**Below-knee training prosthesis, left leg**

**Who and why**
- Rehabilitation hospitals fit it as a patient's first walking limb, worn over stump socks while the stump shrinks.
- It has a socket, a shank and a foot, and no power.
- Volume: 200 a year, each with a socket made to the patient.

**Reference wearer**
- Mass 80 kg; peak force in a stride 1000 N.
- Knee joint line 365 mm above the floor; the stump ends 95 mm below it.
- In socks, 97 mm across the condyles, widest 30 mm above the joint line, and 59 mm near the stump's end.
- The other foot is 235 mm long.

**What the fitter must be able to set**
- Socket tilt: at least 8° each way, forward and sideways.
- Socket shift: at least 8 mm in any direction.
- Toe-out: 0 to 10°.
- Length: at least 15 mm more, without steps, with the wearer standing in the limb and no other setting disturbed.
- Heel height: barefoot to 15 mm.
- Settings must not creep in use.

**Wear and duty**
- A million steps, in rain, snow and dust, at −30 to +35 °C.
- It stays on in swing. Many wearers have weak hands, so there is nothing to lace or buckle.
- At most 200 N to put it on or pull it off.

**Limits**
- Mass at most 2.2 kg.
- At most 90 mm across between the ankle and the stump's end, to go under trousers.
- Structural tests to ISO 10328, level P4.
- Materials and outside work: at most €600 a limb.

**The maker**
- An orthopaedic workshop equipped for plaster, plastics, leather, wood and metal. Regional suppliers offer machining, sheet metal, castings, mouldings, composites, printing and finishing.

---

**What one step asks of the structure**

The worst regular load comes late in the step, when the wearer stands on the forefoot. I let the toes bend 108 mm ahead of the shank. The 1000 N peak then gives 1000 × 0.108 = 108 N m, at the ankle and at the socket's coupling alike. Every joint that the fitter can set must hold that moment, and every piece between sole and socket must survive it about a million times.

**A foot without an ankle hinge**

A hinged ankle with two rubber bumpers would roll well, but it adds a bearing and wearing parts in wet grit. I take a rubber foot with a soft heel, a rigid keel and toes that bend on a strip of belting. The heel gives, the body rolls over the keel, and the belting springs the toes back.

A wooden keel swells in the wet, and the foot bolt's preload would crush it. The keel is an A356 aluminium casting with a 48 × 5 mm blade and an 8 mm rib. Ahead of its boss the rib is stressed most 44 mm from the shank. There 64 N m on 14,100 mm⁴ gives 64,000 × 15.5 / 14,100 = 70 MPa, against a yield of at least 165. The radius where the rib meets the boss also feels the bolt's preload; I estimate 103 MPa there, still to be tested.

**Heel height at the ankle**

The shank's hollow end rides on a convex washer of 40 mm radius. One M10 bolt comes up through the heel and locks it. The pitch range is 8° in all. Over the roughly 135 mm between the middles of the heel's and the ball's treads that makes 135 × tan 8° = 19 mm of heel.

At 45 N m the bolt pulls 45 / (0.2 × 0.010) = 22 kN. The sphere is coated with nickel that holds diamond grains. At a friction of 0.35, still to be tested, the joint holds 22 × 0.35 × 40 = 308 N m. Carbide paste would cost less, but once greased, at a friction of 0.1, it would hold only 22 × 0.1 × 40 = 88 N m against the stride's 108. The preload passes through a steel sleeve, the keel's boss and the ankle plate, metal on metal, so no rubber can relax under it. Boss and plate meet on a ring 40 mm across outside and 24.2 mm inside, which starts to open at about 22 × (40² + 24.2²) / (8 × 40) = 150 N m. The tube's end bears on the washer over a smaller ring, 32 mm across outside and 11 mm inside, and starts to open at only about 22 × (32² + 11²) / (8 × 32) = 98 N m. That is less than the stride's 108, so each step would work the bolt: the tube's end must be wider.

**Five settings under one bolt**

Tilting joints at both ends of the shank could also shift the socket, by tilting against each other. Over 120 mm, 8 mm of shift takes 3.8° at each, and each shift fore and aft upsets the heel setting. Separate tilt and slide units would each need their own fasteners and height.

I stack a convex disc, a slide ring and a steel bush in the cup's floor on a hollow seat in the collar, under one M10 bolt. The disc and the ball ring under the bolt's head are spheres about one centre, so the stack keeps its height as it tilts. Crossed tongues and grooves guide the slides and carry the twist. The disc turns freely in the collar for toe-out.

The large sphere holds 22 × 0.35 × 50 = 385 N m. At 11.3° of tilt the slanted bolt pushes the slides sideways with 22 × sin 11.3° = 4.3 kN. Plain zinc at a friction of 0.15 holds only 3.2 kN, so the flat faces of disc and bush are coated too, and each of the three flat joints holds 7.6.

The price is shared room. The 30.1 mm holes allow 10 mm of shift in any direction with the socket upright. At 8° of tilt 4.8 mm are left on one side.

The disc's hole is 29.4 mm wide, so that the socket can tilt 8° forward and 8° sideways at once, which make 11.3°. At 27.2 mm the bolt would stop it at 10°. Tilted so far, the disc keeps only 2 mm of the collar's seat on one side, which the structural test must cover.

**Length, with the wearer standing**

Spacers or a recut tube would mean taking the limb apart for each change. The collar instead has a 26 mm stem, 75 mm long, in a tube with a slit top. An M6 screw across two lugs clamps it, reached from outside and clear of the other leg.

At 6 N m the screw pulls 5 kN. Taking the wall opposite the slit as a hinge, each half presses the stem with 5 × 35.5 / 15.5 = 11 kN. At a friction of 0.2 the two hold over 4 kN, against 1 kN in the stride. A dog screw in a keyway keeps the toe-out and stops the stem after 20 mm, with 55 mm still in the tube.

Bending gives 69 MPa where the stem is bored 14 mm, and 32 MPa in the plain tube. Both are 6061-T6, which keeps the mass down.

**Carrying a plastic socket on steel**

A laminated socket is strong but takes hours of lay-up. A socket of frost-tough polypropylene copolymer, with a 4 mm wall, is formed hot from sheet over a plaster cast of the stump and needs no lay-up. Below it a cup of the same plastic leads the load to the coupling, so the two can be bonded and welded.

The bond runs over 26 mm of taper at about 34 mm radius, where the stride gives 108,000 / (π × 34² × 26) = 1.1 MPa of shear. A weld round the rim, broken only at a small tab, backs it up.

Bolting straight through the plastic floor would lose the preload to creep. The floor bush therefore has a boss that carries the bolt's washer past the plastic. A steel clamp ring above the floor and ten M4 screws hold the cup down. If the plastic relaxes completely, the rearmost screw sees about 108 / (6 × 0.0235) = 770 N when the wearer stands on the forefoot.

**Hanging on without a strap**

A strap above the knee must be buckled, and it slackens as the thigh changes. I weld a wedge inside the inner wing, where it hooks over the condyle. The knee is 97 mm wide at the condyles but only 87 mm are clear at the wedge's crest, and the wings spring apart to let the knee in. I estimate 150 N to put the limb on. The wedge is a separate piece, because a socket formed with it could not draw off the plaster.

**Making 200 a year**

The cost aim settles the cup. An injection mould at about €10,000 would add €50 to each limb in the first year, while a cup turned from bar needs no tool. For the same reason the coupling's steel pieces, tube and collar are turned, and milled where they need it. A plating shop coats the bearing faces of convex washer, disc and bush.

The keel and ankle plate have curved ribs and ears that would waste billet, so they are investment castings, milled only where they mate. The foot is pressed and cured round the keel and belting. Its foam heel wedge could not stand the cure and is glued in later. The condyle wedge is milled to each wearer.

Screws, dowel, spherical washer, lock washer, inserts, port plug and welding rod are bought. There are no cables or hoses.

**Assembly and the fitter's access**

1. Mould the foot round keel and belting; glue in wedge and sleeve. Fit ankle plate and convex washer.
2. Join collar and tube, and bolt them down from below.
3. Screw bush, cup and clamp ring together. Stack the coupling and run its bolt down.
4. Bond the socket into the cup. Three rim screws hold it while the adhesive cures; then weld the rim.
5. Align the limb, tighten both M10 bolts to 45 N m, and fit the cap and end pad.

The key reaches the coupling bolt through the socket's end, with pad and cap out. A port in the cup shows its witness mark.

**Check against the brief**

- Wearer 80 kg, 1000 N: to be tested. The stresses worked out for keel, stem and tube lie well under yield, but the clamp's lugs, the floor screws, the collar's seat at full tilt and the plastic need a test.
- ISO 10328 P4 and a million steps: missed as modelled. The fatigue margins at the cup's floor radius and at the rim weld are small. The port's flanks see an estimated 23 MPa in compression, close to the copolymer's yield of about 25. A crack at any of these places could drop the wearer, so the cup's wall and the weld must be thicker; by how much has to be worked out for P4, and then tested. The tube's lower end must be wider too. Keel, stem and tube are so far worked out only for 1000 N and against yield; their fatigue and P4's higher loads are still to be worked out.
- Mass: met as modelled, 1.9 kg; to be added up again with the thicker cup, the wider tube end and the larger coupling.
- Width: met as modelled, within an 80 mm circle over the rim screws' heads; open for the thicker cup and the larger coupling.
- Reference wearer: met, with a 235 mm foot and a socket formed to the stump's sizes. The end pad's top lies at 252 + 4 + 14 = 270 mm, 95 below the joint line; inside, the socket is 59 mm wide near there and about 99 at the condyles, for 97 in socks.
- Tilt: met, 11.3° in any direction, enough for 8° forward and 8° sideways at once. Shift: met upright, 10 mm; missed toward one side above about 3° of tilt, with 4.8 mm left at 8° and 2.6 at 11.3°. For that, the holes in ring and bush must grow, and the parts round them; whether 90 mm across still suffice has to be worked out.
- Toe-out: met, unlimited.
- Length: met, 20 mm without steps, set from outside.
- Heel height: met, 0 to about 19 mm.
- Settings that don't creep: friction exceeds the stride's load at each lock; to be tested over time, and with the coated faces greased.
- Cold, wet and dust: to be tested, also for corrosion where the nickel bears on aluminium.
- Suspension and 200 N: no buckles; the hold in swing, and the force to put it on and pull it off, are to be tested. Added socks take up shrinkage.
- 200 a year: processes chosen for it.
- €600: not shown; materials and outside work have to be costed before release. The turned cup, bar-made coupling and small castings serve it; the coating adds to the cost.

I accept two more drawbacks. One bolt frees five settings at once, with the leg off, so the fitter must mark them first. A new socket needs a new cup; the steel parts can be kept, but the clamp ring comes out only when the old cup is cut open.

The coating brings a third: its grip when greased is not yet known. The slides need a friction above 0.20 at full tilt, and the ankle above 0.12. Until a test shows that the greased coating gives both, its faces must never be greased, or the ankle could give way in a step.

The model that follows has neither the thicker cup and weld, nor the wider tube end, nor the larger coupling yet. I won't release it without them, nor before the coating is tested: cup, weld, tube end and coating prevent a fall, and the wider shift is owed to the brief.

design.py (build123d, millimetres) builds the pieces and their assembly, and ends with product, the parts list, where each made piece names the folder of its shop programs. Its other words: bodies: what moves as one, the first standing still; joins: how the copies of a body hold; joints: a tree, each at 0 in the pose drawn; after: joints that move first; holds_by: the pair that keeps a setting, or hand, or load; stops: copies that meet at the end of a range; order: each copy with the way it comes from, and how far; show: about six seconds of the product at work; comes_out: pulls right out; tube: a soft hose that may be pinched shut; limbs: a latch, tab or flap that bends as part of its piece; carries: the load of its use; yearly: how many are made in a year; spec: the ratings, loads, sizes and flows of such a product; turn: leaves its place by turning; drives: what moves each axis. Part 1 of 2:

FILE: design.py
"""Below-knee training prosthesis, left leg: x toward the toes, y toward the outer side, z up."""
import math
from bisect import bisect
from functools import cache
from itertools import accumulate

from build123d import *


# ---- Main heights above the floor, with the shank upright
PLATE_TOP = 65
COUPLING = PLATE_TOP + 120
BRIM = COUPLING + 250
ANKLE_Z = 30  # centre of the ankle's pitch
BALL_Z = COUPLING + 43  # centre of the coupling's tilt

# ---- What the fitter can set
HEEL_SET = 4  # ankle pitch each way, for heels of 0 to about 19; set for half of that, the shank leans back so far when barefoot
TILT, SLIDE = 11.3, 10  # socket tilt and slide, each way; 8 degrees forward and 8 sideways at once make that tilt
LONGEST = 20  # the shank draws out so far, without steps
TOE_FLEX, HEEL_FLEX = 20, 6

# ---- Both main bolts are M10 x 1.5 in A4-80, tightened to 45 N m (22 kN at a friction of 0.15); thread locker follows the last alignment
BOLT_D, BOLT_PITCH, BOLT_HOLE = 10, 1.5, 10.5
FOOT_BOLT_LENGTH, COUPLING_BOLT_LENGTH = 50, 65
TAP_HOLE = BOLT_D - BOLT_PITCH
SEAT_R, DISC_R = 40, 50  # the large spheres of ankle and coupling, coated with nickel and diamond grains for a friction of 0.35
RING_R, BALL_R = 15, 11  # the small spheres under the heads of the foot bolt (as DIN 6319) and of the coupling bolt
EDGE = 0.5  # lead-ins and broken edges

# ---- Foot. Rows: x, inner side, outer side, sole, top, fullness above and below the widest line, shift of crown and of sole
FOOT_TOP = 59
HEEL_X, TOE_X = -60, 175
HEEL_WIDEST, TOE_WIDEST = 22, 13  # heights of the widest line, where the mould parts
FOOT_ROWS = [  # a sole under 0 is cut flat there, as the treads of heel and ball
    (HEEL_X, -28, 29, -2, 67, 2.2, 3.6, 11, 0),
    (-40, -28, 30, -3, 77, 2.3, 3.8, 11, 0),
    (-20, -29, 31, -4, 86, 2.6, 3.8, 8, 0),
    (0, -30, 31, -1, 86, 3.2, 3.2, 0, 2),
    (16, -31, 31, 2, 75, 3.3, 2.8, -6, 4),
    (32, -31, 32, 3, 60, 3, 2.7, -6, 6),
    (46, -30, 33, 3, 52, 2.6, 2.6, -5, 8),
    (62, -30, 35, 3, 46, 2.4, 2.6, -6, 8),
    (82, -34, 38, 1, 41, 2.3, 2.9, -9, 4),
    (102, -38, 41, -3, 36, 2.3, 3.4, -10, 0),
    (118, -40, 38, -3, 30, 2.5, 3.4, -10, 0),
    (134, -38, 30, 1, 23, 2.8, 3.1, -9, -3),
    (148, -32, 22, 4, 20, 2.6, 2.6, -4, 0),
    (164, -22, 13, 9, 17, 2.2, 2.2, 0, 0),
]
HEEL_ROUND, WEB_ROUND = 32, 9
TOES = [  # each by its root, knuckle and tip: x, y, width, sole, top
    [(96, -20, 24, 4, 26), (142, -22, 28, 2, 25), (TOE_X, -14, 27, 4, 22)],
    [(104, -6, 16, 4, 27), (142, -1, 18, 3, 24), (169, 5, 18, 6, 20)],
    [(100, 6, 15, 4, 26), (134, 12, 17, 3, 23), (160, 17, 17, 6, 19)],
    [(94, 17, 14, 4, 25), (126, 23, 15, 3, 22), (148, 27, 16, 6, 19)],
    [(88, 27, 13, 4, 22), (112, 32, 14, 3, 21), (132, 33, 14, 7, 19)],
]
TOE_FULLNESS = 2.4
TOE_BREAK, HEEL_BREAK, CUSHION_TOP = 108, -22, 17  # where the forefoot bends, and where the heel gives
HEEL_HOLE, HEEL_PLUG_Z, HEEL_PLUG_LENGTH, HEEL_PLUG_D = 32, 2, 14, 36  # way in for the foot bolt

# ---- Keel, toe belting and heel wedge inside the foot
KEEL_BACK, KEEL_NOSE, KEEL_WIDTH, KEEL_BACK_R, KEEL_NOSE_R = -38, 100, 48, 18, 14  # its blade in plan
KEEL_SOLE, KEEL_ARCH, KEEL_TAIL = 14, 20, 30  # the blade's underside at the ball, the bolt and the back
KEEL_LINE = [(KEEL_BACK, KEEL_TAIL), (HEEL_BREAK, KEEL_ARCH), (26, KEEL_ARCH), (54, KEEL_SOLE), (KEEL_NOSE, KEEL_SOLE)]  # that underside from the side
BLADE_THICK, BLADE_BEND, BLADE_ROUND = 5, 10, 2
RIB_LINE, RIB_ROUNDS, RIB_THICK = [(-32, 42), (0, 56), (14, 56), (44, 38), (93, 26)], (5, 5, 5, 30, 4), 8  # the rib's top from the side
RIB_BLEND = 8  # where the rib runs into the front of the boss
BOSS_D, SPIGOT_D, SPIGOT_HIGH, KEEL_BORE, KEEL_ROOT = 40, 24, 2.5, 19.2, 1.5  # its boss takes the bolt's preload; the spigot centres the ankle plate
BELT_X, BELT_LENGTH, BELT_WIDTH, BELT_THICK, BELT_R = 60, 84, 38, 4, 12
WEDGE_SKIN = 3  # rubber between the heel wedge and the keel's tail
WEDGE_SIDE, WEDGE_WIDTH = [(HEEL_BREAK, 0), (HEEL_BREAK, KEEL_ARCH - WEDGE_SKIN), (KEEL_BACK, KEEL_TAIL - WEDGE_SKIN), (-40, 0)], 28
SLEEVE_D, SLEEVE_PLAY, SLEEVE_Z, SLEEVE_TOP = 28, 0.1, 38, 50  # steel seat under the bolt's head, against a shoulder in the boss
SLEEVE_MOUTH, SLEEVE_THROAT, THROAT_TOP = 24, 15, 46.5

# ---- Ankle
PLATE_OUTLINE = [(-50, 9), (-46, -7), (-34, -19), (-18, -25), (-2, -29), (14, -30), (28, -25), (34, -11), (33, 6), (26, 20), (12, 27), (-6, 29), (-27, 30), (-43, 24)]
PLATE_THICK = PLATE_TOP - FOOT_TOP
PLATE_ROUND, PLATE_RIM, DISH_DEPTH, DISH_SLOPE = 2.5, 3.5, 1.5, 3
EARS = [(7, -27), (-14, 26)]  # x of the middle and y of the inner face of each ear
EAR_WIDTH, EAR_THICK, EAR_UP, EAR_DOWN = 28, 8, 10, 22
EAR_LOWER_R, EAR_ROUND, EAR_INNER_ROUND = 11, 4.5, 2
EAR_ROOT = 1  # the casting's fillet under the plate
DOME_D, DOME_Z, DOME_PLAY = 42, 62, 0.1  # the convex washer in its pocket
SLOT_WIDTH, PLATE_HOLE = 10.3, SPIGOT_D + 0.2
DOWEL_X, DOWEL_D, DOWEL_LENGTH = 16.5, 3, 5  # clocks the convex washer
DOWEL_PRESS, DOWEL_SLIP, DOWEL_DEPTH = 2.98, 3.1, 2.3  # its holes in plate and washer
KEEL_SCREWS = [(place.position.X, place.position.Y) for place in PolarLocations(DOWEL_X, 3)][1:]  # with the dowel at three even steps
KEEL_SCREW, KEEL_PITCH, KEEL_SCREW_LENGTH, KEEL_HEAD, KEEL_SCREW_HOLE = 3, 0.5, 8, 6.72, 3.4  # ISO 10642
KEEL_THREAD, KEEL_TAP_DEPTH = 7, 9
SUNK = 0.3  # countersunk heads lie so far under their face
ROCKER_D, ROCKER_HIGH, LOCK_D, LOCK_THICK = 21, 4, 16, 1.5  # spherical washer and ribbed lock washer
ROCKER_Z = ANKLE_Z + math.sqrt(RING_R**2 - (BOLT_HOLE / 2) ** 2) - ROCKER_HIGH

# ---- Shank
TUBE_D, TUBE_Z, TUBE_TOP = 36, 70, 165
TUBE_BORE, TUBE_PLAY, TUBE_FLOOR, TUBE_SEAT = 26, 0.08, 89, 16  # its solid end is the foot bolt's nut
GUIDE_Z, GUIDE_SCREW = 139, 6
GUIDE_LENGTH, GUIDE_PITCH, DOG_D, DOG_LENGTH = 8, 1, 4, 3  # the tube screw, whose dog only guides and stops the stem
KEYWAY_WIDTH, KEYWAY_FLOOR = 4.3, 9.8
STEM_LENGTH, STEM_ROOT, STEM_BORE = 75, 3, 14  # the collar's hollow stem
TUBE_LEAD = STEM_ROOT  # the tube's mouth clears the stem's root
CLAMP_ANGLE, SLIT_LENGTH, SLIT_WIDTH = 130, 40, 3  # the tube's top is a slit clamp, behind on the outer side, clear of the other leg
LUG_D, LUG_OUT, LUG_HIGH, LUG_ROUND, LUG_ROOT = 60, 27.5, 17, 3, 3  # its two lugs, cut from a flange
LUG_SPAN, LUG_FLANK = 70, 12  # their flanks run into the tube so many degrees from the slit, and at this slope to it
CLAMP_D, CLAMP_PITCH, CLAMP_LENGTH = 6, 1, 25  # 6 N m on the clamp screw, of A4-80, hold 4 kN and 50 N m
CLAMP_OUT, CLAMP_SEAT, CLAMP_HOLE, CLAMP_SINK = 20, 11.5, 6.6, 11
NUT_THREAD, NUT_DEPTH = 28, 32  # thread and tap hole for the coupling bolt, under the collar's rim
COLLAR_D, COLLAR_BRIM, COLLAR_ROUND, NECK_D, NECK_HIGH, NECK_ROUND = 57, 5, 2.5, 37, 7, 4

# ---- Coupling
# A tilt sets the bolt aslant to the slides, so their three flat joints (disc on ring, ring on bush, bush on wide washer) have the spheres' coating too, on disc and bush
DISC_D, DISC_TOP, SLIDER_THICK = 52, COUPLING + 6, 4
TONGUE_WIDTH, TONGUE_HIGH, TONGUE_PLAY, GROOVE_DEPTH = 8, 1.5, 0.1, 1.7
DISC_HOLE = 29.4  # its lower edge meets the bolt at full tilt
SLIDE_HOLE = BOLT_D + 2 * SLIDE + 0.1  # its edge meets the bolt at full slide
BUSH_D, BUSH_PLAY, BUSH_FLANGE, FLANGE_THICK = 38, 0.2, 66, 4  # the bush in the cup's floor, on whose flange the wall stands
BOSS_TOP, BUSH_ROOT = 22.5, 1.5  # its boss stands through floor and clamp ring, and carries the wide washer
CLAMP_RING_D, CLAMP_RING_GAP = 56, 1  # the ring lies so far under the washer and lands on no steel, so that its screws draw it onto any floor
FLOOR_SCREWS, FLOOR_STEP, FLOOR_SCREW_R = 10, 30, 23.5  # half in front of the bush's tongue and half behind it, so many degrees apart
FLOOR_SCREW, FLOOR_PITCH, FLOOR_SCREW_LENGTH = 4, 0.7, 20  # driven from below to 0.5 N m over the drag of their patch (0.6 kN each)
FLOOR_HEAD, FLOOR_HOLE, FLANGE_HOLE = 8.96, 4.1, 4.3  # ISO 10642; they fit the plastic closely, and take the twist
WASHER_D, WASHER_HOLE, WASHER_THICK, WASHER_RIM, WASHER_TOP = 37, 14.5, 6, 3, 26
HEAD_DEPTH, RING_D = 2.5, 21  # the bolt's head bears so far under the centre of tilt

# ---- Cup
BUSH_Z = DISC_TOP + SLIDER_THICK
CUP_Z, CUP_RIM = BUSH_Z + FLANGE_THICK, 297
BASE_D, BASE_ROUND, BEAD_D, BEAD_HIGH, CUP_D, CUP_WAIST, CUP_KNEE = 57, 11, 70, 6, 67.6, 13, 41
WAIST_ROUND = 30
CUP_BORE, CUP_WALL = 58, 3.4
FLOOR_ANGLE, FLOOR_ROUND = 25, 10  # the floor is a cone about the centre of its underside
RIM_ANGLES, RIM_SCREW_Z = (-50, 70, 190), 291
TAB_WIDTH, TAB_HIGH = 10, 4  # over the first rim screw
BOND_LINE, BOND_LAND = 0.2, 3  # room for the adhesive in the cup's taper and round seat, under a dry land that centres the socket and keeps the weld's heat off
SEAM_LENGTHS, SEAM_ARC = 3, 114  # the weld runs from the tab round the back to the tab without a stop, and is drawn in lengths
SEAM_HOLLOW = 7  # it is dressed hollow, flush with the socket's wall
SEAM_ANGLES = [RIM_ANGLES[0] + 180 + SEAM_ARC * (k - (SEAM_LENGTHS - 1) / 2) for k in range(SEAM_LENGTHS)]
RIM_SCREW = 3
RIM_SCREW_LENGTH, RIM_HOLE, INSERT_D, INSERT_LENGTH = 6, 3.4, 4, 3  # the screws' tips end inside the socket's wall
PORT_Z, PORT_FACE_D, PORT_D, PORT_SEAT = 240, 17, 13, 33.7  # the seat runs out at both sides, where a fingernail gets under the plug's head
PORT_GRIP = 5.6  # the plug's neck

# ---- Socket
SOCKET_END, SOCKET_CORNER, SOCKET_R, TAPER = 252, 16, 33.5, 1 / 15  # its end in the cup
SOCKET_WALL, LIP_CROWN = 4, 0.2
SEAT_CUT, SEAT_RUN_OUT = 0.5, 4  # milled off its end, so that it fits the cup whatever the forming leaves
RUN_OUT_SLOPE = 3 * SEAT_CUT / SEAT_RUN_OUT
BAR_Z = 365  # the bar under the kneecap's tendon, level with the knee's joint line; the condyles are widest 30 above it
DENTS = [  # pared off the stump's model: degrees from the front, height, half width in degrees, half height, depth; shin crest and fibular head lie free between them
    (0, BAR_Z, 52, 26, 3.5),  # the bar
    (-55, 340, 50, 36, 2),  # under the inner flare of the shin bone
    (70, 336, 44, 32, 2),  # on the muscle beside it
]
KEY_HOLE, KEY_SINK = 24, 29  # a ball-end key reaches the coupling bolt at any setting once pad and cap are out
CAP_THICK, CAP_PLAY, CAP_HOOK = 8, 0.2, 4
PAD_D, PAD_THICK = 60, 14  # squeezed by 0.5 a side
CONDYLE_X, CONDYLE_Z, CONDYLE_CREST, CONDYLE_ROUND, CONDYLE_SWEEP = 10, BAR_Z + 53, 32, 7, 65  # the wedge in the hollow above the inner condyle
CONDYLE_DEPTH, CONDYLE_RAMP, CONDYLE_CATCH = 20, 8, 22  # its flanks: depth, rise above and fall below the crest
CONDYLE_BACK, CONDYLE_LENGTH = -23, 47  # its thin ends are cut square
CONE_Z = SOCKET_END + SOCKET_CORNER
SINK_Z = SOCKET_WALL - (KEY_SINK - KEY_HOLE) / 2


def cone_r(z):
    """Radius of the socket's tapered end as formed."""
    return SOCKET_R + TAPER * (z - CONE_Z)


def seat_r(z):
    """The same as milled, where it sits in the cup."""
    return cone_r(z) - SEAT_CUT


SOCKET_ROWS = [  # height, then the radius at every 45 degrees from the front round the outer side
    *[(z, *[cone_r(z)] * 8) for z in (CONE_Z, CUP_RIM, CUP_RIM + 6)],
    (318, 39, 39, 39, 39, 40, 41, 40, 39),
    (345, 44, 44, 46, 44, 44, 44, 46, 44),
    (358, 48, 47, 48, 51, 52, 53, 49, 46),
    (382, 49, 49, 52, 55, 56, 58, 53, 49),
    (396, 55, 51, 53, 56, 57, 59, 54, 51),
    (460, 59, 55, 57, 60, 61, 61, 58, 55),
]
TRIM = [  # the brim: degrees from the front, and depth under its highest point
    (0, 46), (15, 46), (28, 43), (40, 34), (56, 13), (72, 3), (88, 0), (112, 3), (128, 16), (140, 48), (152, 74), (168, 80),
    (192, 80), (205, 74), (216, 52), (228, 25), (248, 13), (278, 7), (298, 7), (316, 10), (327, 20), (335, 35), (343, 43), (352, 46), (360, 46)]


def depth_at(sphere, r):
    """How far from a sphere's centre, along its axis, the circle of radius r lies."""
    return math.sqrt(sphere**2 - r**2)


def through(table, at):
    """The row at `at`, on smooth curves through a table's rows that never overshoot them."""
    rates = [[(v - u) / (b[0] - a[0]) for u, v in zip(a, b)] for a, b in zip(table, table[1:])]
    slopes = [rates[0], *([2 * p * q / (p + q) if p * q > 0 else 0 for p, q in zip(a, b)] for a, b in zip(rates, rates[1:])), rates[-1]]
    k = min(max(bisect([row[0] for row in table], at) - 1, 0), len(rates) - 1)
    h = table[k + 1][0] - table[k][0]
    t = (at - table[k][0]) / h
    return [(1 + 2 * t) * (1 - t) ** 2 * a + t * (1 - t) ** 2 * h * p + t * t * (3 - 2 * t) * b + t * t * (t - 1) * h * q
            for a, b, p, q in zip(table[k], table[k + 1], slopes[k], slopes[k + 1])][1:]


def corner(sketch, x, y):
    """The corner of a sketch that lies nearest to a point."""
    return sketch.vertices().sort_by_distance((x, y, 0))[0]


def creases(part):
    """The edges of a solid at which two faces meet at an angle."""
    normals = {}
    for face in part.faces():
        for edge in face.edges():
            normals.setdefault(edge, []).append(face.normal_at(edge @ 0.5))
    return [edge for edge, ways in normals.items() if ways[0].get_angle(ways[-1]) > 5]


# ================================================================ Foot

def widest(x):
    """Height of the foot's widest line."""
    return HEEL_WIDEST + (TOE_WIDEST - HEEL_WIDEST) * (x - HEEL_X) / (TOE_X - HEEL_X)


def foot_section(x, size, y0, y1, z0, z1, above, below, crown, sole):
    """An outline across the foot, shrunk by `size` about the middle of its widest line."""
    arches = []
    for way, high, power, shift in ((1, z1 - widest(x), above, crown), (-1, z0 - widest(x), below, sole)):
        turns = [k * math.pi / 200 for k in range(201)]
        across = [way * (y1 - y0) / 2 * math.copysign(abs(math.cos(t)) ** (2 / power), math.cos(t)) + shift * math.sin(t) ** 2 for t in turns]
        rise = [high * abs(math.sin(t)) ** (2 / power) if 0 < k < 200 else 0 for k, t in enumerate(turns)]
        fine = [Vector(x, (y0 + y1) / 2 + size * y, widest(x) + size * z) for y, z in zip(across, rise)]
        run = [0, *accumulate((b - a).length for a, b in zip(fine, fine[1:]))]
        spots = [(bisect(run, s := run[-1] * k / 12) - 1, s) for k in range(1, 12)]
        inner = [fine[i] + (fine[i + 1] - fine[i]) * ((s - run[i]) / (run[i + 1] - run[i])) for i, s in spots]
        ways = [Vector(0, 0, up * way * run[-1] / 12) for up in (1, -1)]
        arches.append(Edge.make_spline([fine[0], *inner, fine[-1]], ways, parameters=list(range(13)), scale=False))
    return Wire(arches)


def sculpted(rows, back, front, step):
    """A smooth body along X through rows, its ends domed over the depths `back` and `front`."""
    x0, x1 = rows[0][0], rows[-1][0]
    turns = [math.radians(a) for a in (4, 18, 32, 46, 60, 75)]
    count = round((x1 - front - x0 - back) / step)
    places = [*((x0 + back * (1 - math.cos(t)), math.sin(t)) for t in turns),
              *((x0 + back + (x1 - front - x0 - back) * k / count, 1) for k in range(count + 1)),
              *((x1 - front * (1 - math.cos(t)), math.sin(t)) for t in turns[::-1])]
    return Solid.make_loft([foot_section(x, size, *through(rows, x)) for x, size in places])


@cache
def foot_skin():
    """The foot's outside, solid: body and toes, the flat top and treads, the ears' recesses, the way in for the bolt and the wedge's pocket."""
    with BuildPart() as skin:
        add(sculpted(FOOT_ROWS, HEEL_ROUND, WEB_ROUND, 8))
        for toe in TOES:
            rows = [(x, y - width / 2, y + width / 2, sole, top, TOE_FULLNESS, TOE_FULLNESS, 0, 0) for x, y, width, sole, top in toe]
            add(sculpted(rows, toe[0][2] / 2, toe[-1][2] / 2, 7))
        split(bisect_by=Plane.XY.offset(FOOT_TOP), keep=Keep.BOTTOM)
        split(bisect_by=Plane.XY, keep=Keep.TOP)
        for x, y in EARS:
            with BuildSketch(Plane.XZ.offset(-y)):
                with Locations((x, FOOT_TOP)):
                    add(ear_outline())
            extrude(amount=-math.copysign(EAR_THICK, y), mode=Mode.SUBTRACT)
        with Locations((0, 0, KEEL_ARCH)):
            Cylinder(HEEL_HOLE / 2, 2 * KEEL_ARCH, align=(Align.CENTER, Align.CENTER, Align.MAX), mode=Mode.SUBTRACT)
        add(make_heel_wedge(), mode=Mode.SUBTRACT)
    return skin.part


def keel_side(low, high):
    """The side view of what lies from `low` to `high` above the blade's underside, longer than the keel."""
    ends = [Vector(a) + (Vector(a) - Vector(b)).normalized() * KEEL_WIDTH for a, b in (KEEL_LINE[:2], KEEL_LINE[:-3:-1])]
    with BuildSketch() as side:
        with BuildLine():
            for rise in (low, high):
                FilletPolyline(*[Vector(p) + (0, rise) for p in (ends[0], *KEEL_LINE[1:-1], ends[1])], radius=BLADE_BEND)
            for end in ends:
                Line(end + (0, low), end + (0, high))
        make_face()
    return side.sketch


@cache
def keel_body():
    """The keel without spigot and holes: a blade, a rib along it, and the bolt's boss."""
    with BuildPart() as blade:
        with BuildSketch() as plan:
            with Locations((KEEL_BACK, 0)):
                Rectangle(KEEL_NOSE - KEEL_BACK, KEEL_WIDTH, align=(Align.MIN, Align.CENTER))
            fillet(plan.vertices().group_by(Axis.X)[0], KEEL_BACK_R)
            fillet(plan.vertices().group_by(Axis.X)[-1], KEEL_NOSE_R)
        extrude(amount=FOOT_TOP)
        with BuildSketch(Plane.XZ):
            add(keel_side(0, BLADE_THICK))
        extrude(amount=KEEL_WIDTH, both=True, mode=Mode.INTERSECT)
        fillet(creases(blade.part), BLADE_ROUND)
    with BuildPart() as web:
        with BuildSketch(Plane.XZ) as side:
            Polygon((RIB_LINE[0][0], 0), (RIB_LINE[-1][0], 0), *RIB_LINE[::-1], align=None)
            for point, radius in zip(RIB_LINE, RIB_ROUNDS):
                fillet(corner(side, *point), radius)
        extrude(amount=RIB_THICK / 2, both=True)
        fillet([edge for edge in web.edges() if abs((edge @ 0.5).Y) > EDGE and (edge @ 0.5).Z > 0], BLADE_ROUND)
        Cylinder(BOSS_D / 2, FOOT_TOP, rotation=(0, 0, 90), align=(Align.CENTER, Align.CENTER, Align.MIN))
        fillet([edge for edge in creases(web.part) if (edge @ 0.5).X > 0 and EDGE < (edge @ 0.5).Z < FOOT_TOP - EDGE], RIB_BLEND)
        with BuildSketch(Plane.XZ):
            add(keel_side(-FOOT_TOP, BLADE_THICK / 2))
        extrude(amount=KEEL_WIDTH, both=True, mode=Mode.SUBTRACT)
    with BuildPart() as body:
        add([blade.part, web.part])
        fillet([edge for edge in creases(body.part) if (edge @ 0.5).Z < FOOT_TOP - EDGE], KEEL_ROOT)
    return body.part


def make_keel():
    """The rigid core that the body rolls over. The foot bolt clamps its boss to the ankle plate, metal on metal."""
    with BuildPart() as keel:
        add(keel_body())
        with BuildSketch(Plane.XY.offset(FOOT_TOP)):
            Circle(SPIGOT_D / 2)
        extrude(amount=SPIGOT_HIGH)
        chamfer(keel.edges().sort_by(Axis.Z)[-1], EDGE)
        with Locations(Plane.XY.offset(KEEL_ARCH).rotated((180, 0, 0))):
            CounterBoreHole(KEEL_BORE / 2, (SLEEVE_D + SLEEVE_PLAY) / 2, SLEEVE_TOP - KEEL_ARCH)
        with Locations(*[(x, y, FOOT_TOP) for x, y in KEEL_SCREWS]):
            CounterBoreHole((KEEL_SCREW - KEEL_PITCH) / 2, KEEL_SCREW / 2, KEEL_THREAD, KEEL_TAP_DEPTH)
    return keel.part


def make_belting():
    """Four plies of rubberised fabric, which tie the toes to the keel and spring them back."""
    with BuildPart() as belting:
        with BuildSketch() as strip:
            Rectangle(BELT_LENGTH, BELT_WIDTH, align=(Align.MIN, Align.CENTER))
            fillet(strip.vertices().group_by(Axis.X)[-1], BELT_R)
        extrude(amount=BELT_THICK)
    return belting.part


def make_heel_wedge():
    """Glued into its pocket from below, once the foot has cured."""
    with BuildPart() as wedge:
        with BuildSketch(Plane.XZ):
            Polygon(*WEDGE_SIDE, align=None)
        extrude(amount=WEDGE_WIDTH / 2, both=True)
    return wedge.part


BELT_PLACE = Pos(BELT_X, 0, KEEL_SOLE - BELT_THICK)


def foot_core():
    """What stands in the foot's mould: the keel with its belting."""
    with BuildPart() as core:
        add([keel_body(), BELT_PLACE * make_belting()])
    return core.part


def make_foot():
    """Rubber, moulded with its sole round the core."""
    with BuildPart() as foot:
        add(foot_skin())
        add(foot_core(), mode=Mode.SUBTRACT)
    return foot.part


def make_heel_plug():
    with BuildPart() as plug:
        Cylinder(HEEL_PLUG_D / 2, HEEL_PLUG_LENGTH, align=(Align.CENTER, Align.CENTER, Align.MIN))
    return plug.part


def make_bolt_sleeve():
    """The seat of the foot bolt's spherical washer; it spreads the preload over the shoulder in the keel's boss."""
    length, throat = SLEEVE_TOP - SLEEVE_Z, THROAT_TOP - SLEEVE_Z
    seat = [(d / 2, ANKLE_Z - SLEEVE_Z + depth_at(RING_R, d / 2)) for d in (SLEEVE_THROAT, SLEEVE_MOUTH)]
    with BuildPart() as sleeve:
        with BuildSketch(Plane.XZ) as half:
            with BuildLine():
                Polyline(seat[1], (SLEEVE_MOUTH / 2, 0), (SLEEVE_D / 2, 0), (SLEEVE_D / 2, length), (KEEL_BORE / 2, length), (KEEL_BORE / 2, throat + 1),
                         (SLEEVE_THROAT / 2, throat), seat[0])
                RadiusArc(*seat, RING_R)
            make_face()
            chamfer([corner(half, SLEEVE_D / 2, length), corner(half, SLEEVE_D / 2, 0)], EDGE)
        revolve(axis=Axis.Z)
    return sleeve.part


# ================================================================ Ankle

def ear_outline():
    with BuildSketch() as ear:
        with Locations((0, 1)):
            Rectangle(EAR_WIDTH, EAR_DOWN + 1, align=(Align.CENTER, Align.MAX))
            fillet(ear.vertices().group_by(Axis.Y)[0], EAR_LOWER_R)
            Ellipse(EAR_WIDTH / 2, EAR_UP - 1)
    return ear.sketch


def plate_outline(inset=0):
    points = [Vector(p) for p in PLATE_OUTLINE]
    inward = [Vector(0, 0, 1).cross(b - a).normalized() for a, b in zip(points[-1:] + points, points[1:] + points[:1])]
    with BuildSketch() as outline:
        with BuildLine():
            Spline(*[p + way * inset for p, way in zip(points, inward)], periodic=True)
        make_face()
    return outline.sketch


def bolt_slot(z):
    """Ends of the slot in which the foot bolt swings, at height z: the x of their centres."""
    swing = math.radians(2 * HEEL_SET)
    spare = (SLOT_WIDTH - BOLT_D) / 2 - 0.05
    return -spare, spare - (z - ANKLE_Z) * math.tan(swing) - BOLT_D / 2 * (1 / math.cos(swing) - 1)


DOME_SLOT = bolt_slot(ANKLE_Z + depth_at(SEAT_R, BOLT_D))


@cache
def plate_casting():
    with BuildPart() as casting:
        with BuildSketch():
            add(plate_outline())
        extrude(amount=PLATE_THICK)
        fillet(casting.edges().group_by(Axis.Z)[-1], PLATE_ROUND)
        for z, inset in ((PLATE_THICK + DISH_DEPTH, PLATE_RIM - DISH_SLOPE), (PLATE_THICK - DISH_DEPTH, PLATE_RIM + DISH_SLOPE)):
            with BuildSketch(Plane.XY.offset(z)):
                add(plate_outline(inset))
        loft(mode=Mode.SUBTRACT)
        for x, y in EARS:
            with BuildPart(mode=Mode.PRIVATE) as ear:
                with BuildSketch(Plane.XZ.offset(-y)):
                    with Locations((x, 0)):
                        add(ear_outline())
                extrude(amount=-math.copysign(EAR_THICK, y))
                inner, outer = sorted(ear.faces().filter_by(Plane.XZ), key=lambda face: abs(face.center().Y))
                fillet(outer.edges(), EAR_ROUND)
                fillet(ear.faces().filter_by(Plane.XZ).sort_by_distance(inner.center())[0].edges(), EAR_INNER_ROUND)
            add(ear.part)
        underside = casting.faces().filter_by(Plane.XY).filter_by_position(Axis.Z, -EDGE, EDGE)[0]
        flanks = [face for face in casting.faces() if face.bounding_box().min.Z < -EDGE]
        fillet([edge for face in flanks for edge in face.edges() if edge in underside.edges()], EAR_ROOT)
    return casting.part


def make_ankle_plate():
    """Covers the foot's top; its ears straddle the ankle. It is milled flat where it lies on the keel's boss, whose spigot centres it."""
    floor = DOME_Z - FOOT_TOP
    with BuildPart() as plate:
        add(plate_casting())
        with BuildSketch(Plane.XY.offset(floor)):
            Circle((DOME_D + DOME_PLAY) / 2)
        extrude(amount=PLATE_THICK, mode=Mode.SUBTRACT)
        with BuildSketch():
            Circle(PLATE_HOLE / 2)
            with Locations((DOWEL_X, 0)):
                Circle(DOWEL_PRESS / 2)
        extrude(amount=floor, mode=Mode.SUBTRACT)
        with Locations(*[(x, y, floor) for x, y in KEEL_SCREWS]):
            CounterSinkHole(KEEL_SCREW_HOLE / 2, KEEL_HEAD / 2 + SUNK, floor, 90)
    return plate.part


def make_convex_washer():
    """The ankle's ball; its slot guides the foot bolt and ends the pitch."""
    with BuildPart() as washer:
        with BuildSketch(Plane.XZ) as half:
            with Locations((0, ANKLE_Z - DOME_Z)):
                Circle(SEAT_R)
            Rectangle(DOME_D / 2, SEAT_R, align=Align.MIN, mode=Mode.INTERSECT)
            chamfer(corner(half, DOME_D / 2, 0), EDGE)
        revolve(axis=Axis.Z)
        with BuildSketch():
            with Locations((sum(DOME_SLOT) / 2, 0)):
                SlotCenterToCenter(DOME_SLOT[0] - DOME_SLOT[1], SLOT_WIDTH)
        extrude(amount=SEAT_R, mode=Mode.SUBTRACT)
        with Locations((DOWEL_X, 0)):
            Hole(DOWEL_SLIP / 2, DOWEL_DEPTH)
    return washer.part


# ================================================================ Shank

def tube_blank():
    """The tube as turned, with the flange for its lugs."""
    top, floor, low = TUBE_TOP - TUBE_Z, TUBE_FLOOR - TUBE_Z, ANKLE_Z + depth_at(SEAT_R, TUBE_SEAT) - TUBE_Z
    with BuildPart() as blank:
        with BuildSketch(Plane.XZ) as half:
            Polygon((BOLT_D / 2, low), (TUBE_SEAT + EDGE, low), (TUBE_D / 2, 0), (TUBE_D / 2, top - LUG_HIGH), (LUG_D / 2, top - LUG_HIGH), (LUG_D / 2, top),
                    (TUBE_BORE / 2, top), (TUBE_BORE / 2, floor), (BOLT_D / 2, floor), align=None)
            fillet(corner(half, TUBE_D / 2, top - LUG_HIGH), LUG_ROOT)
            chamfer(corner(half, TUBE_BORE / 2, top), TUBE_LEAD)
            with Locations((0, ANKLE_Z - TUBE_Z)):
                Circle(SEAT_R, mode=Mode.SUBTRACT)
            chamfer(corner(half, BOLT_D / 2, 0), EDGE)
        revolve(axis=Axis.Z)
    return blank.part


def lug_outline():
    """The tube's top in plan, with the lugs along X."""
    root = Vector(TUBE_D / 2, 0).rotate(Axis.Z, LUG_SPAN)
    end = root.Y - (LUG_OUT - root.X) * math.tan(math.radians(LUG_FLANK))
    with BuildSketch() as outline:
        with BuildLine():
            FilletPolyline((root.X, -root.Y), (LUG_OUT, -end), (LUG_OUT, end), root, radius=LUG_ROUND)
            ThreePointArc(root, (-TUBE_D / 2, 0), (root.X, -root.Y))
        make_face()
    return outline.sketch


CLAMP_PLACE = Rot(0, 0, CLAMP_ANGLE) * Pos(CLAMP_OUT, CLAMP_SEAT, TUBE_TOP - LUG_HIGH / 2) * Rot(-90, 0, 0)  # under the clamp screw's head


def make_tube():
    """Its hollow end rides on the convex washer and is the foot bolt's nut. Its slit top clamps the collar's stem, and springs open when the screw is slackened."""
    top = Plane.XY.offset(TUBE_TOP - TUBE_Z).rotated((0, 0, CLAMP_ANGLE))
    with BuildPart() as tube:
        add(tube_blank(), rotation=(0, 0, CLAMP_ANGLE))
        with BuildSketch(top):
            add(lug_outline())
        extrude(amount=-TUBE_TOP, mode=Mode.INTERSECT)
        with BuildSketch(Plane(top.origin, x_dir=top.z_dir, z_dir=top.x_dir)):
            SlotOverall(2 * SLIT_LENGTH, SLIT_WIDTH)
        extrude(amount=LUG_OUT, mode=Mode.SUBTRACT)
        with Locations(Pos(0, 0, -TUBE_Z) * CLAMP_PLACE):
            CounterBoreHole(CLAMP_D / 2, CLAMP_HOLE / 2, CLAMP_SEAT, TUBE_D)
            Cylinder(CLAMP_SINK / 2, CLAMP_SEAT, align=(Align.CENTER, Align.CENTER, Align.MIN), mode=Mode.SUBTRACT)
        with BuildSketch(Plane.XZ):
            with Locations((0, GUIDE_Z - TUBE_Z)):
                Circle(GUIDE_SCREW / 2)
        extrude(amount=TUBE_D, mode=Mode.SUBTRACT)
    return tube.part


STEM_R = (TUBE_BORE - TUBE_PLAY) / 2
KEYWAY_ENDS = GUIDE_Z - TUBE_TOP, GUIDE_Z - TUBE_TOP - LONGEST


def collar_blank():
    """The collar as turned; z = 0 is its shoulder."""
    high, end = COUPLING - TUBE_TOP, -STEM_LENGTH
    with BuildPart() as blank:
        with BuildSketch(Plane.XZ) as half:
            Polygon((STEM_BORE / 2, end), (STEM_R, end), (STEM_R, 0), (NECK_D / 2, 0), (NECK_D / 2, NECK_HIGH), (COLLAR_D / 2, high - COLLAR_BRIM), (COLLAR_D / 2, high),
                    (BOLT_D / 2, high), (BOLT_D / 2, high - NUT_THREAD), (TAP_HOLE / 2, high - NUT_THREAD), (TAP_HOLE / 2, high - NUT_DEPTH), (STEM_BORE / 2, high - NUT_DEPTH), align=None)
            chamfer([corner(half, STEM_R, end), corner(half, NECK_D / 2, 0)], EDGE)
            fillet(corner(half, STEM_R, 0), STEM_ROOT)
            fillet(corner(half, NECK_D / 2, NECK_HIGH), NECK_ROUND)
            fillet([corner(half, COLLAR_D / 2, high), corner(half, COLLAR_D / 2, high - COLLAR_BRIM)], COLLAR_ROUND)
            with Locations((0, BALL_Z - TUBE_TOP)):
                Circle(DISC_R, mode=Mode.SUBTRACT)
            chamfer(corner(half, BOLT_D / 2, BALL_Z - DISC_R - TUBE_TOP), EDGE)
        revolve(axis=Axis.Z)
    return blank.part


def make_collar():
    """The tube's flared head, with the hollow seat of the coupling. Its stem slides in the tube, which clamps it at any length."""
    with BuildPart() as collar:
        add(collar_blank())
        with BuildSketch(Plane.XZ.offset(KEYWAY_FLOOR)):
            SlotCenterPoint((0, sum(KEYWAY_ENDS) / 2), (0, KEYWAY_ENDS[0]), KEYWAY_WIDTH)
        extrude(amount=STEM_R, mode=Mode.SUBTRACT)
    return collar.part


# ================================================================ Coupling

def beside_tongue(turn):
    """What is milled away on both sides of a tongue."""
    with BuildSketch() as sides:
        Circle(BUSH_FLANGE)
        Rectangle(3 * BUSH_FLANGE, TONGUE_WIDTH, rotation=turn, mode=Mode.SUBTRACT)
    return sides.sketch


def disc_blank():
    with BuildPart() as blank:
        with BuildSketch(Plane.XZ):
            with Locations((0, BALL_Z - DISC_TOP)):
                Circle(DISC_R)
            with Locations((DISC_HOLE / 2, TONGUE_HIGH)):
                Rectangle((DISC_D - DISC_HOLE) / 2, DISC_R, align=(Align.MIN, Align.MAX), mode=Mode.INTERSECT)
        revolve(axis=Axis.Z)
    return blank.part


def make_convex_disc():
    """Tilts and turns in the collar; z = 0 is its flat top, with the tongue of the fore-and-aft slide."""
    with BuildPart() as disc:
        add(disc_blank())
        extrude(beside_tongue(0), amount=TONGUE_HIGH, mode=Mode.SUBTRACT)
    return disc.part


def make_slide_ring():
    """The cross slide: its lower groove runs fore and aft on the disc, its upper one guides the cup's bush sideways."""
    with BuildPart() as ring:
        with BuildSketch():
            Circle(DISC_D / 2)
            Circle(SLIDE_HOLE / 2, mode=Mode.SUBTRACT)
        extrude(amount=SLIDER_THICK)
        chamfer(ring.edges().filter_by(GeomType.CIRCLE).group_by(SortBy.RADIUS)[-1], EDGE)
        for z, turn in ((0, 0), (SLIDER_THICK, 90)):
            with Locations(Pos(0, 0, z) * Rot(0, 0, turn)):
                Box(2 * DISC_D, TONGUE_WIDTH + TONGUE_PLAY, 2 * GROOVE_DEPTH, mode=Mode.SUBTRACT)
    return ring.part


FLOOR_FAN = FLOOR_STEP * (FLOOR_SCREWS // 2 - 1)
FLOOR_PLACES = [place.position for middle in (0, 180)
                for place in PolarLocations(FLOOR_SCREW_R, FLOOR_SCREWS // 2, middle - FLOOR_FAN / 2, FLOOR_FAN, endpoint=True)]


def bush_blank():
    with BuildPart() as blank:
        with BuildSketch(Plane.XZ) as half:
            with BuildLine():
                Polyline((BUSH_FLANGE / 2, FLANGE_THICK), (BUSH_D / 2, FLANGE_THICK), (BUSH_D / 2, BOSS_TOP), (SLIDE_HOLE / 2, BOSS_TOP),
                         (SLIDE_HOLE / 2, -TONGUE_HIGH), (BASE_D / 2, -TONGUE_HIGH), (BASE_D / 2, 0))
                RadiusArc((BASE_D / 2, 0), (BUSH_FLANGE / 2, FLANGE_THICK), -BASE_ROUND)
            make_face()
            chamfer(corner(half, BUSH_D / 2, BOSS_TOP), EDGE)
            fillet(corner(half, BUSH_D / 2, FLANGE_THICK), BUSH_ROOT)
        revolve(axis=Axis.Z)
    return blank.part


def make_floor_bush():
    """The cup's rounded base: the wall stands on its flange at any slide, and its boss takes the bolt's preload past the plastic."""
    with BuildPart() as bush:
        add(bush_blank())
        extrude(beside_tongue(90), amount=-TONGUE_HIGH, mode=Mode.SUBTRACT)
        with Locations(*[Pos(place) * Rot(180, 0, 0) for place in FLOOR_PLACES]):
            CounterSinkHole(FLANGE_HOLE / 2, FLOOR_HEAD / 2 + SUNK, FLANGE_THICK, 90)
    return bush.part


def cup_hollow():
    """The room in the cup under the socket, in half section; z = 0 is the floor's underside."""
    rise = CUP_BORE / 2 * math.tan(math.radians(FLOOR_ANGLE))
    with BuildSketch() as half:
        Polygon((0, 0), (CUP_BORE / 2, rise), (CUP_BORE / 2, CONE_Z - CUP_Z), (0, CONE_Z - CUP_Z), align=None)
        fillet(corner(half, CUP_BORE / 2, rise), FLOOR_ROUND)
    return half.sketch


WASHER_Z = BUSH_Z + BOSS_TOP
CLAMP_RING_TOP, FLOOR_BORE = WASHER_Z - CLAMP_RING_GAP - CUP_Z, BUSH_D + BUSH_PLAY


def make_clamp_ring():
    """The floor screws' nut. It fills the cup's hollow out to the wall, and draws it down on the bush's flange; z = 0 is that flange."""
    with BuildPart() as ring:
        with BuildSketch(Plane.XZ) as half:
            add(cup_hollow())
            with Locations((FLOOR_BORE / 2, 0)):
                Rectangle((CLAMP_RING_D - FLOOR_BORE) / 2, CLAMP_RING_TOP, align=Align.MIN, mode=Mode.INTERSECT)
            chamfer(corner(half, FLOOR_BORE / 2, 0), EDGE)
        revolve(axis=Axis.Z)
        with Locations(*FLOOR_PLACES):
            Hole(FLOOR_SCREW / 2)
    return ring.part


def make_wide_washer():
    """Hardened, to bridge the hole in the floor bush wherever the cup has slid."""
    with BuildPart() as washer:
        with BuildSketch(Plane.XZ) as half:
            Polygon((WASHER_HOLE / 2, 0), (WASHER_D / 2, 0), (WASHER_D / 2, WASHER_RIM), (WASHER_TOP / 2, WASHER_THICK), (WASHER_HOLE / 2, WASHER_THICK), align=None)
            chamfer(corner(half, WASHER_D / 2, 0), EDGE)
            with Locations((0, BALL_Z - WASHER_Z)):
                Circle(BALL_R, mode=Mode.SUBTRACT)
        revolve(axis=Axis.Z)
    return washer.part


def make_ball_ring():
    """Lies under the coupling bolt's head, and shares the convex disc's centre; z = 0 is its top."""
    with BuildPart() as ring:
        with BuildSketch(Plane.XZ) as half:
            with Locations((0, HEAD_DEPTH)):
                Circle(BALL_R)
            with Locations((BOLT_HOLE / 2, 0)):
                Rectangle((RING_D - BOLT_HOLE) / 2, BALL_R, align=(Align.MIN, Align.MAX), mode=Mode.INTERSECT)
            chamfer(corner(half, BOLT_HOLE / 2, 0), EDGE)
        revolve(axis=Axis.Z)
    return ring.part


# ================================================================ Cup and socket

def cup_r(z):
    """Outer radius of the cup's flared part."""
    return seat_r(z) + CUP_WALL


def rim_screw_place(angle, r):
    """On a rim screw's axis, square to the wall, `r` outside the socket's seat; z points out."""
    return Rot(0, 0, angle) * Pos(seat_r(RIM_SCREW_Z), 0, RIM_SCREW_Z) * Rot(0, 90 + math.degrees(math.atan(TAPER)), 0) * Pos(0, 0, r)


def cup_blank():
    """The cup as turned, its rim as high as the tab."""
    top, seat, hole = CUP_RIM + TAB_HIGH, SOCKET_CORNER - SEAT_CUT, FLOOR_BORE / 2
    seat_low = CONE_Z - depth_at(seat, CUP_BORE / 2 - SOCKET_R + SOCKET_CORNER)
    land = CUP_RIM - BOND_LAND
    bond = [(seat_r(land), land - CUP_Z), *((seat_r(z) + BOND_LINE, z - CUP_Z) for z in (land - BOND_LINE / TAPER, CONE_Z))]
    with BuildPart() as blank:
        with BuildSketch(Plane.XZ) as half:
            with BuildLine():
                Polyline((CUP_D / 2, CUP_WAIST), (cup_r(CUP_Z + CUP_KNEE), CUP_KNEE), (cup_r(top), top - CUP_Z), (seat_r(top), top - CUP_Z), *bond)
                RadiusArc(bond[-1], (CUP_BORE / 2, seat_low - CUP_Z), seat)
                Polyline((CUP_BORE / 2, seat_low - CUP_Z), (hole, seat_low - CUP_Z), (hole, 0), (BUSH_FLANGE / 2, 0))
                RadiusArc((BUSH_FLANGE / 2, 0), (BEAD_D / 2, BEAD_HIGH), -BASE_ROUND)
                Line((BEAD_D / 2, BEAD_HIGH), (CUP_D / 2, CUP_WAIST))
            make_face()
            add(cup_hollow(), mode=Mode.SUBTRACT)
            chamfer([corner(half, cup_r(top), top - CUP_Z), corner(half, seat_r(top), top - CUP_Z)], EDGE)
            chamfer(corner(half, hole, 0), BUSH_ROOT)
            fillet(corner(half, CUP_D / 2, CUP_WAIST), WAIST_ROUND)
        revolve(axis=Axis.Z)
    return blank.part


def make_cup():
    """Seats the socket without play, and is bonded to it over its taper; through the port in front the fitter sees the witness mark on the coupling bolt."""
    with BuildPart() as cup:
        add(cup_blank())
        with BuildSketch(Plane.XY.offset(CUP_RIM - CUP_Z)):
            Circle(CUP_D)
            with PolarLocations(cup_r(CUP_RIM), 1, RIM_ANGLES[0]):
                Rectangle(4 * CUP_WALL, TAB_WIDTH, mode=Mode.SUBTRACT)
        extrude(amount=TAB_HIGH, mode=Mode.SUBTRACT)
        with Locations(*FLOOR_PLACES):
            Hole(FLOOR_HOLE / 2, CLAMP_RING_TOP)
        with Locations(Pos(PORT_SEAT, 0, PORT_Z - CUP_Z) * Rot(0, 90, 0)):
            Hole(PORT_D / 2, PORT_D / 2)
            Cylinder(PORT_FACE_D / 2, PORT_D, align=(Align.CENTER, Align.CENTER, Align.MIN), mode=Mode.SUBTRACT)
        with Locations(*[Pos(0, 0, -CUP_Z) * rim_screw_place(a, 0) for a in RIM_ANGLES]):
            Hole(RIM_HOLE / 2, 2 * CUP_WALL)
    return cup.part


def make_weld_bead():
    """One length of the hot-air weld between cup and socket, as laid and dressed. It fills the run-out of the socket's milled seat; z = 0 is the cup's rim."""
    high = TAB_HIGH + SEAT_CUT / (RUN_OUT_SLOPE - TAPER)
    rim, toe = (cup_r(CUP_RIM), 0), (cone_r(CUP_RIM + high), high)
    with BuildPart() as bead:
        with BuildSketch(Plane.XZ.rotated((0, 0, -SEAM_ARC / 2))):
            with BuildLine():
                Polyline(toe, (seat_r(CUP_RIM + TAB_HIGH), TAB_HIGH), (seat_r(CUP_RIM), 0), rim)
                RadiusArc(rim, toe, SEAM_HOLLOW)
            make_face()
        revolve(axis=Axis.Z, revolution_arc=SEAM_ARC)
    return bead.part


def dent(angle, z, middle, height, wide, high, deep):
    """How deep one of the dents is at a place; it runs out smoothly all round."""
    return deep * max(1 - (((angle - middle + 180) % 360 - 180) / wide) ** 2 - ((z - height) / high) ** 2, 0) ** 4


def stump_point(angle, z):
    """A point of the socket's outer face, measured from its end."""
    a = math.radians(angle)
    share = lambda t: math.sin(4 * t) / math.tan(t / 2) / 8 if abs(math.sin(t / 2)) > 1e-9 else 1
    r = sum(radius * share(a - k * math.pi / 4) for k, radius in enumerate(through(SOCKET_ROWS, z))) - sum(dent(angle, z, *sizes) for sizes in DENTS)
    return Vector(r * math.cos(a), r * math.sin(a), z - SOCKET_END)


def stump_normal(angle, z):
    return (stump_point(angle + 1, z) - stump_point(angle - 1, z)).cross(stump_point(angle, z + 1) - stump_point(angle, z - 1)).normalized()


def loop(points):
    """A smooth closed wire through points, in two halves."""
    n = len(points)
    way = lambda i: (8 * (points[(i + 1) % n] - points[i - 1]) - (points[(i + 2) % n] - points[i - 2])) / 12
    return Wire([Edge.make_spline((points + points[:1])[a:a + n // 2 + 1], [way(a), way((a + n // 2) % n)], parameters=list(range(n // 2 + 1)), scale=False)
                 for a in (0, n // 2)])


@cache
def stump(depth, top):
    """The stump's form, `depth` inside the socket's outer face, from its rounded end up to the height `top`."""
    angles, radius = range(0, 360, 15), SOCKET_CORNER - depth
    heights = [CONE_Z + (top - CONE_Z) * k / 36 for k in range(37)]
    rings = [[stump_point(a, z) - stump_normal(a, z) * depth for a in angles] for z in heights]
    rings[-1] = [Vector(p.X, p.Y, top - SOCKET_END) for p in rings[-1]]
    rounds = [[Vector(SOCKET_R - SOCKET_CORNER + radius * math.sin(t), 0, SOCKET_CORNER - radius * math.cos(t)).rotate(Axis.Z, a) for a in angles]
              for t in map(math.radians, range(0, 90, 18))]
    return Solid.make_loft([loop(ring) for ring in rounds + rings])


def brim_frame(angle, depth):
    """Where the brim runs, `depth` inside the outer face: its point, the way out of the wall and the way up along it."""
    height = lambda a: BRIM - through(TRIM, a % 360)[0]
    spot = lambda a: stump_point(a, height(a)) - stump_normal(a, height(a)) * depth
    out = stump_normal(angle, height(angle))
    return spot(angle), out, out.cross(spot(angle + 3) - spot(angle - 3)).normalized()

def socket_shell():
    """The sheet as formed over the stump's model, cut at the brim with a crowned lip."""
    frames = [brim_frame(a + 91.5, SOCKET_WALL / 2) for a in range(0, 360, 3)]
    lip = Shell.make_loft([loop([point + out * u - up * LIP_CROWN * u * u for point, out, up in frames]) for u in (SOCKET_WALL * k / 2.5 for k in range(-2, 3))])
    formed = stump(0, BRIM + 5) - stump(SOCKET_WALL, BRIM + 8)
    return max(formed.solid().split(lip, keep=Keep.ALL), key=lambda part: part.volume)


def seat_waste():
    """What is milled off the socket's end, in half section: the flat, the corner, the taper and its run-out."""
    top, flat = CUP_RIM + TAB_HIGH, SOCKET_R - SOCKET_CORNER
    run_out = seat_r(top) + RUN_OUT_SLOPE * SEAT_RUN_OUT
    with BuildSketch() as half:
        with BuildLine():
            Polyline((seat_r(CONE_Z), SOCKET_CORNER), (seat_r(top), top - SOCKET_END), (run_out, top + SEAT_RUN_OUT - SOCKET_END),
                     (run_out, -1), (0, -1), (0, SEAT_CUT), (flat, SEAT_CUT))
            RadiusArc((flat, SEAT_CUT), (seat_r(CONE_Z), SOCKET_CORNER), SEAT_CUT - SOCKET_CORNER)
        make_face()
    return half.sketch


def make_socket():
    """Translucent, and worn over stump socks, to which plies are added as the stump shrinks. Its wings spring apart to let the knee in, and close again above it."""
    with BuildPart() as socket:
        add(socket_shell())
        with BuildSketch(Plane.XZ):
            add(seat_waste())
        revolve(axis=Axis.Z, mode=Mode.SUBTRACT)
        with BuildSketch(Plane.XZ):
            Polygon((0, 0), (KEY_HOLE / 2, 0), (KEY_HOLE / 2, SINK_Z), (KEY_SINK / 2 + 1, SOCKET_WALL + 1), (0, SOCKET_WALL + 1), align=None)
        revolve(axis=Axis.Z, mode=Mode.SUBTRACT)
        with Locations(*[Pos(0, 0, -SOCKET_END) * rim_screw_place(a, 0) for a in RIM_ANGLES]):
            Hole(INSERT_D / 2, 2 * SOCKET_WALL)
    return socket.part


def make_key_cap():
    """Closes the key's hole flush with the socket's floor, and bears the stump's end on its cone; a hook lifts it out."""
    r, low = (KEY_HOLE - CAP_PLAY) / 2, SOCKET_WALL - CAP_THICK
    with BuildPart() as cap:
        with BuildSketch(Plane.XZ) as half:
            Polygon((CAP_HOOK / 2, low), (r, low), (r, SINK_Z - CAP_PLAY / 2), (KEY_SINK / 2 - EDGE, SOCKET_WALL - EDGE), (KEY_SINK / 2 - EDGE, SOCKET_WALL),
                    (CAP_HOOK / 2, SOCKET_WALL), align=None)
            chamfer(corner(half, r, low), EDGE)
        revolve(axis=Axis.Z)
    return cap.part


def condyle_lens():
    """The wedge's flanks, swept about an upright axis outside the inner wing, so that they run out into it all round."""
    axis, crest = -CONDYLE_CREST - CONDYLE_SWEEP, CONDYLE_Z - SOCKET_END
    with BuildPart() as lens:
        with BuildSketch(Plane.YZ.offset(CONDYLE_X)) as side:
            with Locations((-CONDYLE_CREST, crest)):
                Polygon((0, 0), (-CONDYLE_DEPTH, CONDYLE_RAMP), (-CONDYLE_SWEEP, CONDYLE_RAMP), (-CONDYLE_SWEEP, -CONDYLE_CATCH), (-CONDYLE_DEPTH, -CONDYLE_CATCH), align=None)
            fillet(corner(side, -CONDYLE_CREST, crest), CONDYLE_ROUND)
        revolve(axis=Axis((CONDYLE_X, axis, 0), (0, 0, 1)))
    return lens.part


def make_condyle_wedge():
    """The limb hangs by it in swing: it hooks over the inner condyle, and the outer wing keeps the knee against it.
    On the way in, the stump's own taper rides on its rounded crest and spreads the wings."""
    with BuildPart() as wedge:  # a piece of its own, since the socket has to draw off its model
        add(condyle_lens())
        add(stump(SOCKET_WALL, BRIM + 8), mode=Mode.INTERSECT)
        split(bisect_by=Plane.YZ.offset(CONDYLE_BACK), keep=Keep.TOP)
        split(bisect_by=Plane.YZ.offset(CONDYLE_BACK + CONDYLE_LENGTH), keep=Keep.BOTTOM)
    return wedge.part


def make_end_pad():
    """Soft foam that fills the socket's rounded end, over the key cap."""
    with BuildPart() as pad:
        Cylinder(PAD_D / 2, PAD_THICK, align=(Align.CENTER, Align.CENTER, Align.MIN))
        fillet(pad.edges().sort_by(Axis.Z)[0], SOCKET_CORNER - SOCKET_WALL)
    return pad.part


# ================================================================ Bought parts

def turned(*half, key=0, key_top=0, key_depth=0):
    """A round standard part from its half section, with a hexagon socket `key` across."""
    with BuildPart() as part:
        with BuildSketch(Plane.XZ):
            Polygon(*half, align=None)
        revolve(axis=Axis.Z)
        if key:
            with BuildSketch(Plane.XY.offset(key_top)):
                RegularPolygon(key / 2, 6, major_radius=False)
            extrude(amount=-key_depth, mode=Mode.SUBTRACT)
    return part.part


def cap_screw(d, length, head, key):
    r = d / 2
    return turned((0, -length), (r - 0.6, -length), (r, 0.6 - length), (r, 0), (head / 2, 0), (head / 2, 0.9 * d), (head / 2 - 0.09 * d, d), (0, d),
                  key=key, key_top=d, key_depth=0.55 * d)


def make_coupling_bolt():
    return cap_screw(BOLT_D, COUPLING_BOLT_LENGTH, 16, 8)


def make_foot_bolt():
    return cap_screw(BOLT_D, FOOT_BOLT_LENGTH, 16, 8)


def make_clamp_screw():
    return cap_screw(CLAMP_D, CLAMP_LENGTH, 10, 5)


def sunk_screw(d, length, head, key):
    r = d / 2
    return turned((0, -length), (0.8 * r, -length), (r, 0.2 * r - length), (r, r - head / 2), (head / 2, 0), (0, 0), key=key, key_depth=0.44 * d)


def make_floor_screw():
    return sunk_screw(FLOOR_SCREW, FLOOR_SCREW_LENGTH, FLOOR_HEAD, 2.5)


def make_tube_screw():
    r, end = GUIDE_SCREW / 2, DOG_LENGTH - GUIDE_LENGTH
    return turned((0, -GUIDE_LENGTH), (DOG_D / 2, -GUIDE_LENGTH), (DOG_D / 2, end), (r - 0.6, end), (r, end + 0.6), (r, 0), (0, 0), key=3, key_depth=3.1)


def make_rim_screw():
    r, end = RIM_SCREW / 2, -RIM_SCREW_LENGTH
    return turned((0, end), (r - 0.35, end), (r, end + 0.35), (r, 0), (2.85, 0), (2.85, 0.25), (2.55, 0.7), (1.9, 1.3), (1.2, 1.65), (0, 1.65), key=2, key_top=1.65, key_depth=1)


def make_rim_insert():
    return turned((RIM_SCREW / 2, -INSERT_LENGTH), (INSERT_D / 2, -INSERT_LENGTH), (INSERT_D / 2, 0), (RIM_SCREW / 2, 0))


def make_keel_screw():
    return sunk_screw(KEEL_SCREW, KEEL_SCREW_LENGTH, KEEL_HEAD, 2)


def make_dowel():
    r = DOWEL_D / 2
    return turned((0, 0), (r - 0.3, 0), (r, 0.3), (r, DOWEL_LENGTH - 0.3), (r - 0.3, DOWEL_LENGTH), (0, DOWEL_LENGTH))


def make_lock_washer():
    return turned((BOLT_HOLE / 2, 0), (LOCK_D / 2, 0), (LOCK_D / 2, LOCK_THICK), (BOLT_HOLE / 2, LOCK_THICK))


def make_spherical_washer():
    with BuildPart() as washer:
        with BuildSketch(Plane.XZ):
            with Locations((0, ANKLE_Z - ROCKER_Z)):
                Circle(RING_R)
            with Locations((BOLT_HOLE / 2, 0)):
                Rectangle((ROCKER_D - BOLT_HOLE) / 2, RING_R, align=Align.MIN, mode=Mode.INTERSECT)
        revolve(axis=Axis.Z)
    return washer.part


def make_port_plug():
    """A rubber blanking plug; z = 0 is the underside of its head."""
    r, head, grip = PORT_D / 2, PORT_FACE_D / 2 - 0.2, PORT_GRIP
    return turned((r - 1.5, -grip - 1.5), (r - 0.5, -grip - 1.5), (r + 0.5, -grip), (r, -grip), (r, 0), (head, 0), (head, 0.9), (head - 2, 1.5), (0, 1.5), (0, 0), (r - 1.5, 0))


# ================================================================ Assembly

SHANK = Pos(0, 0, ANKLE_Z) * Rot(0, -HEEL_SET, 0) * Pos(0, 0, -ANKLE_Z)
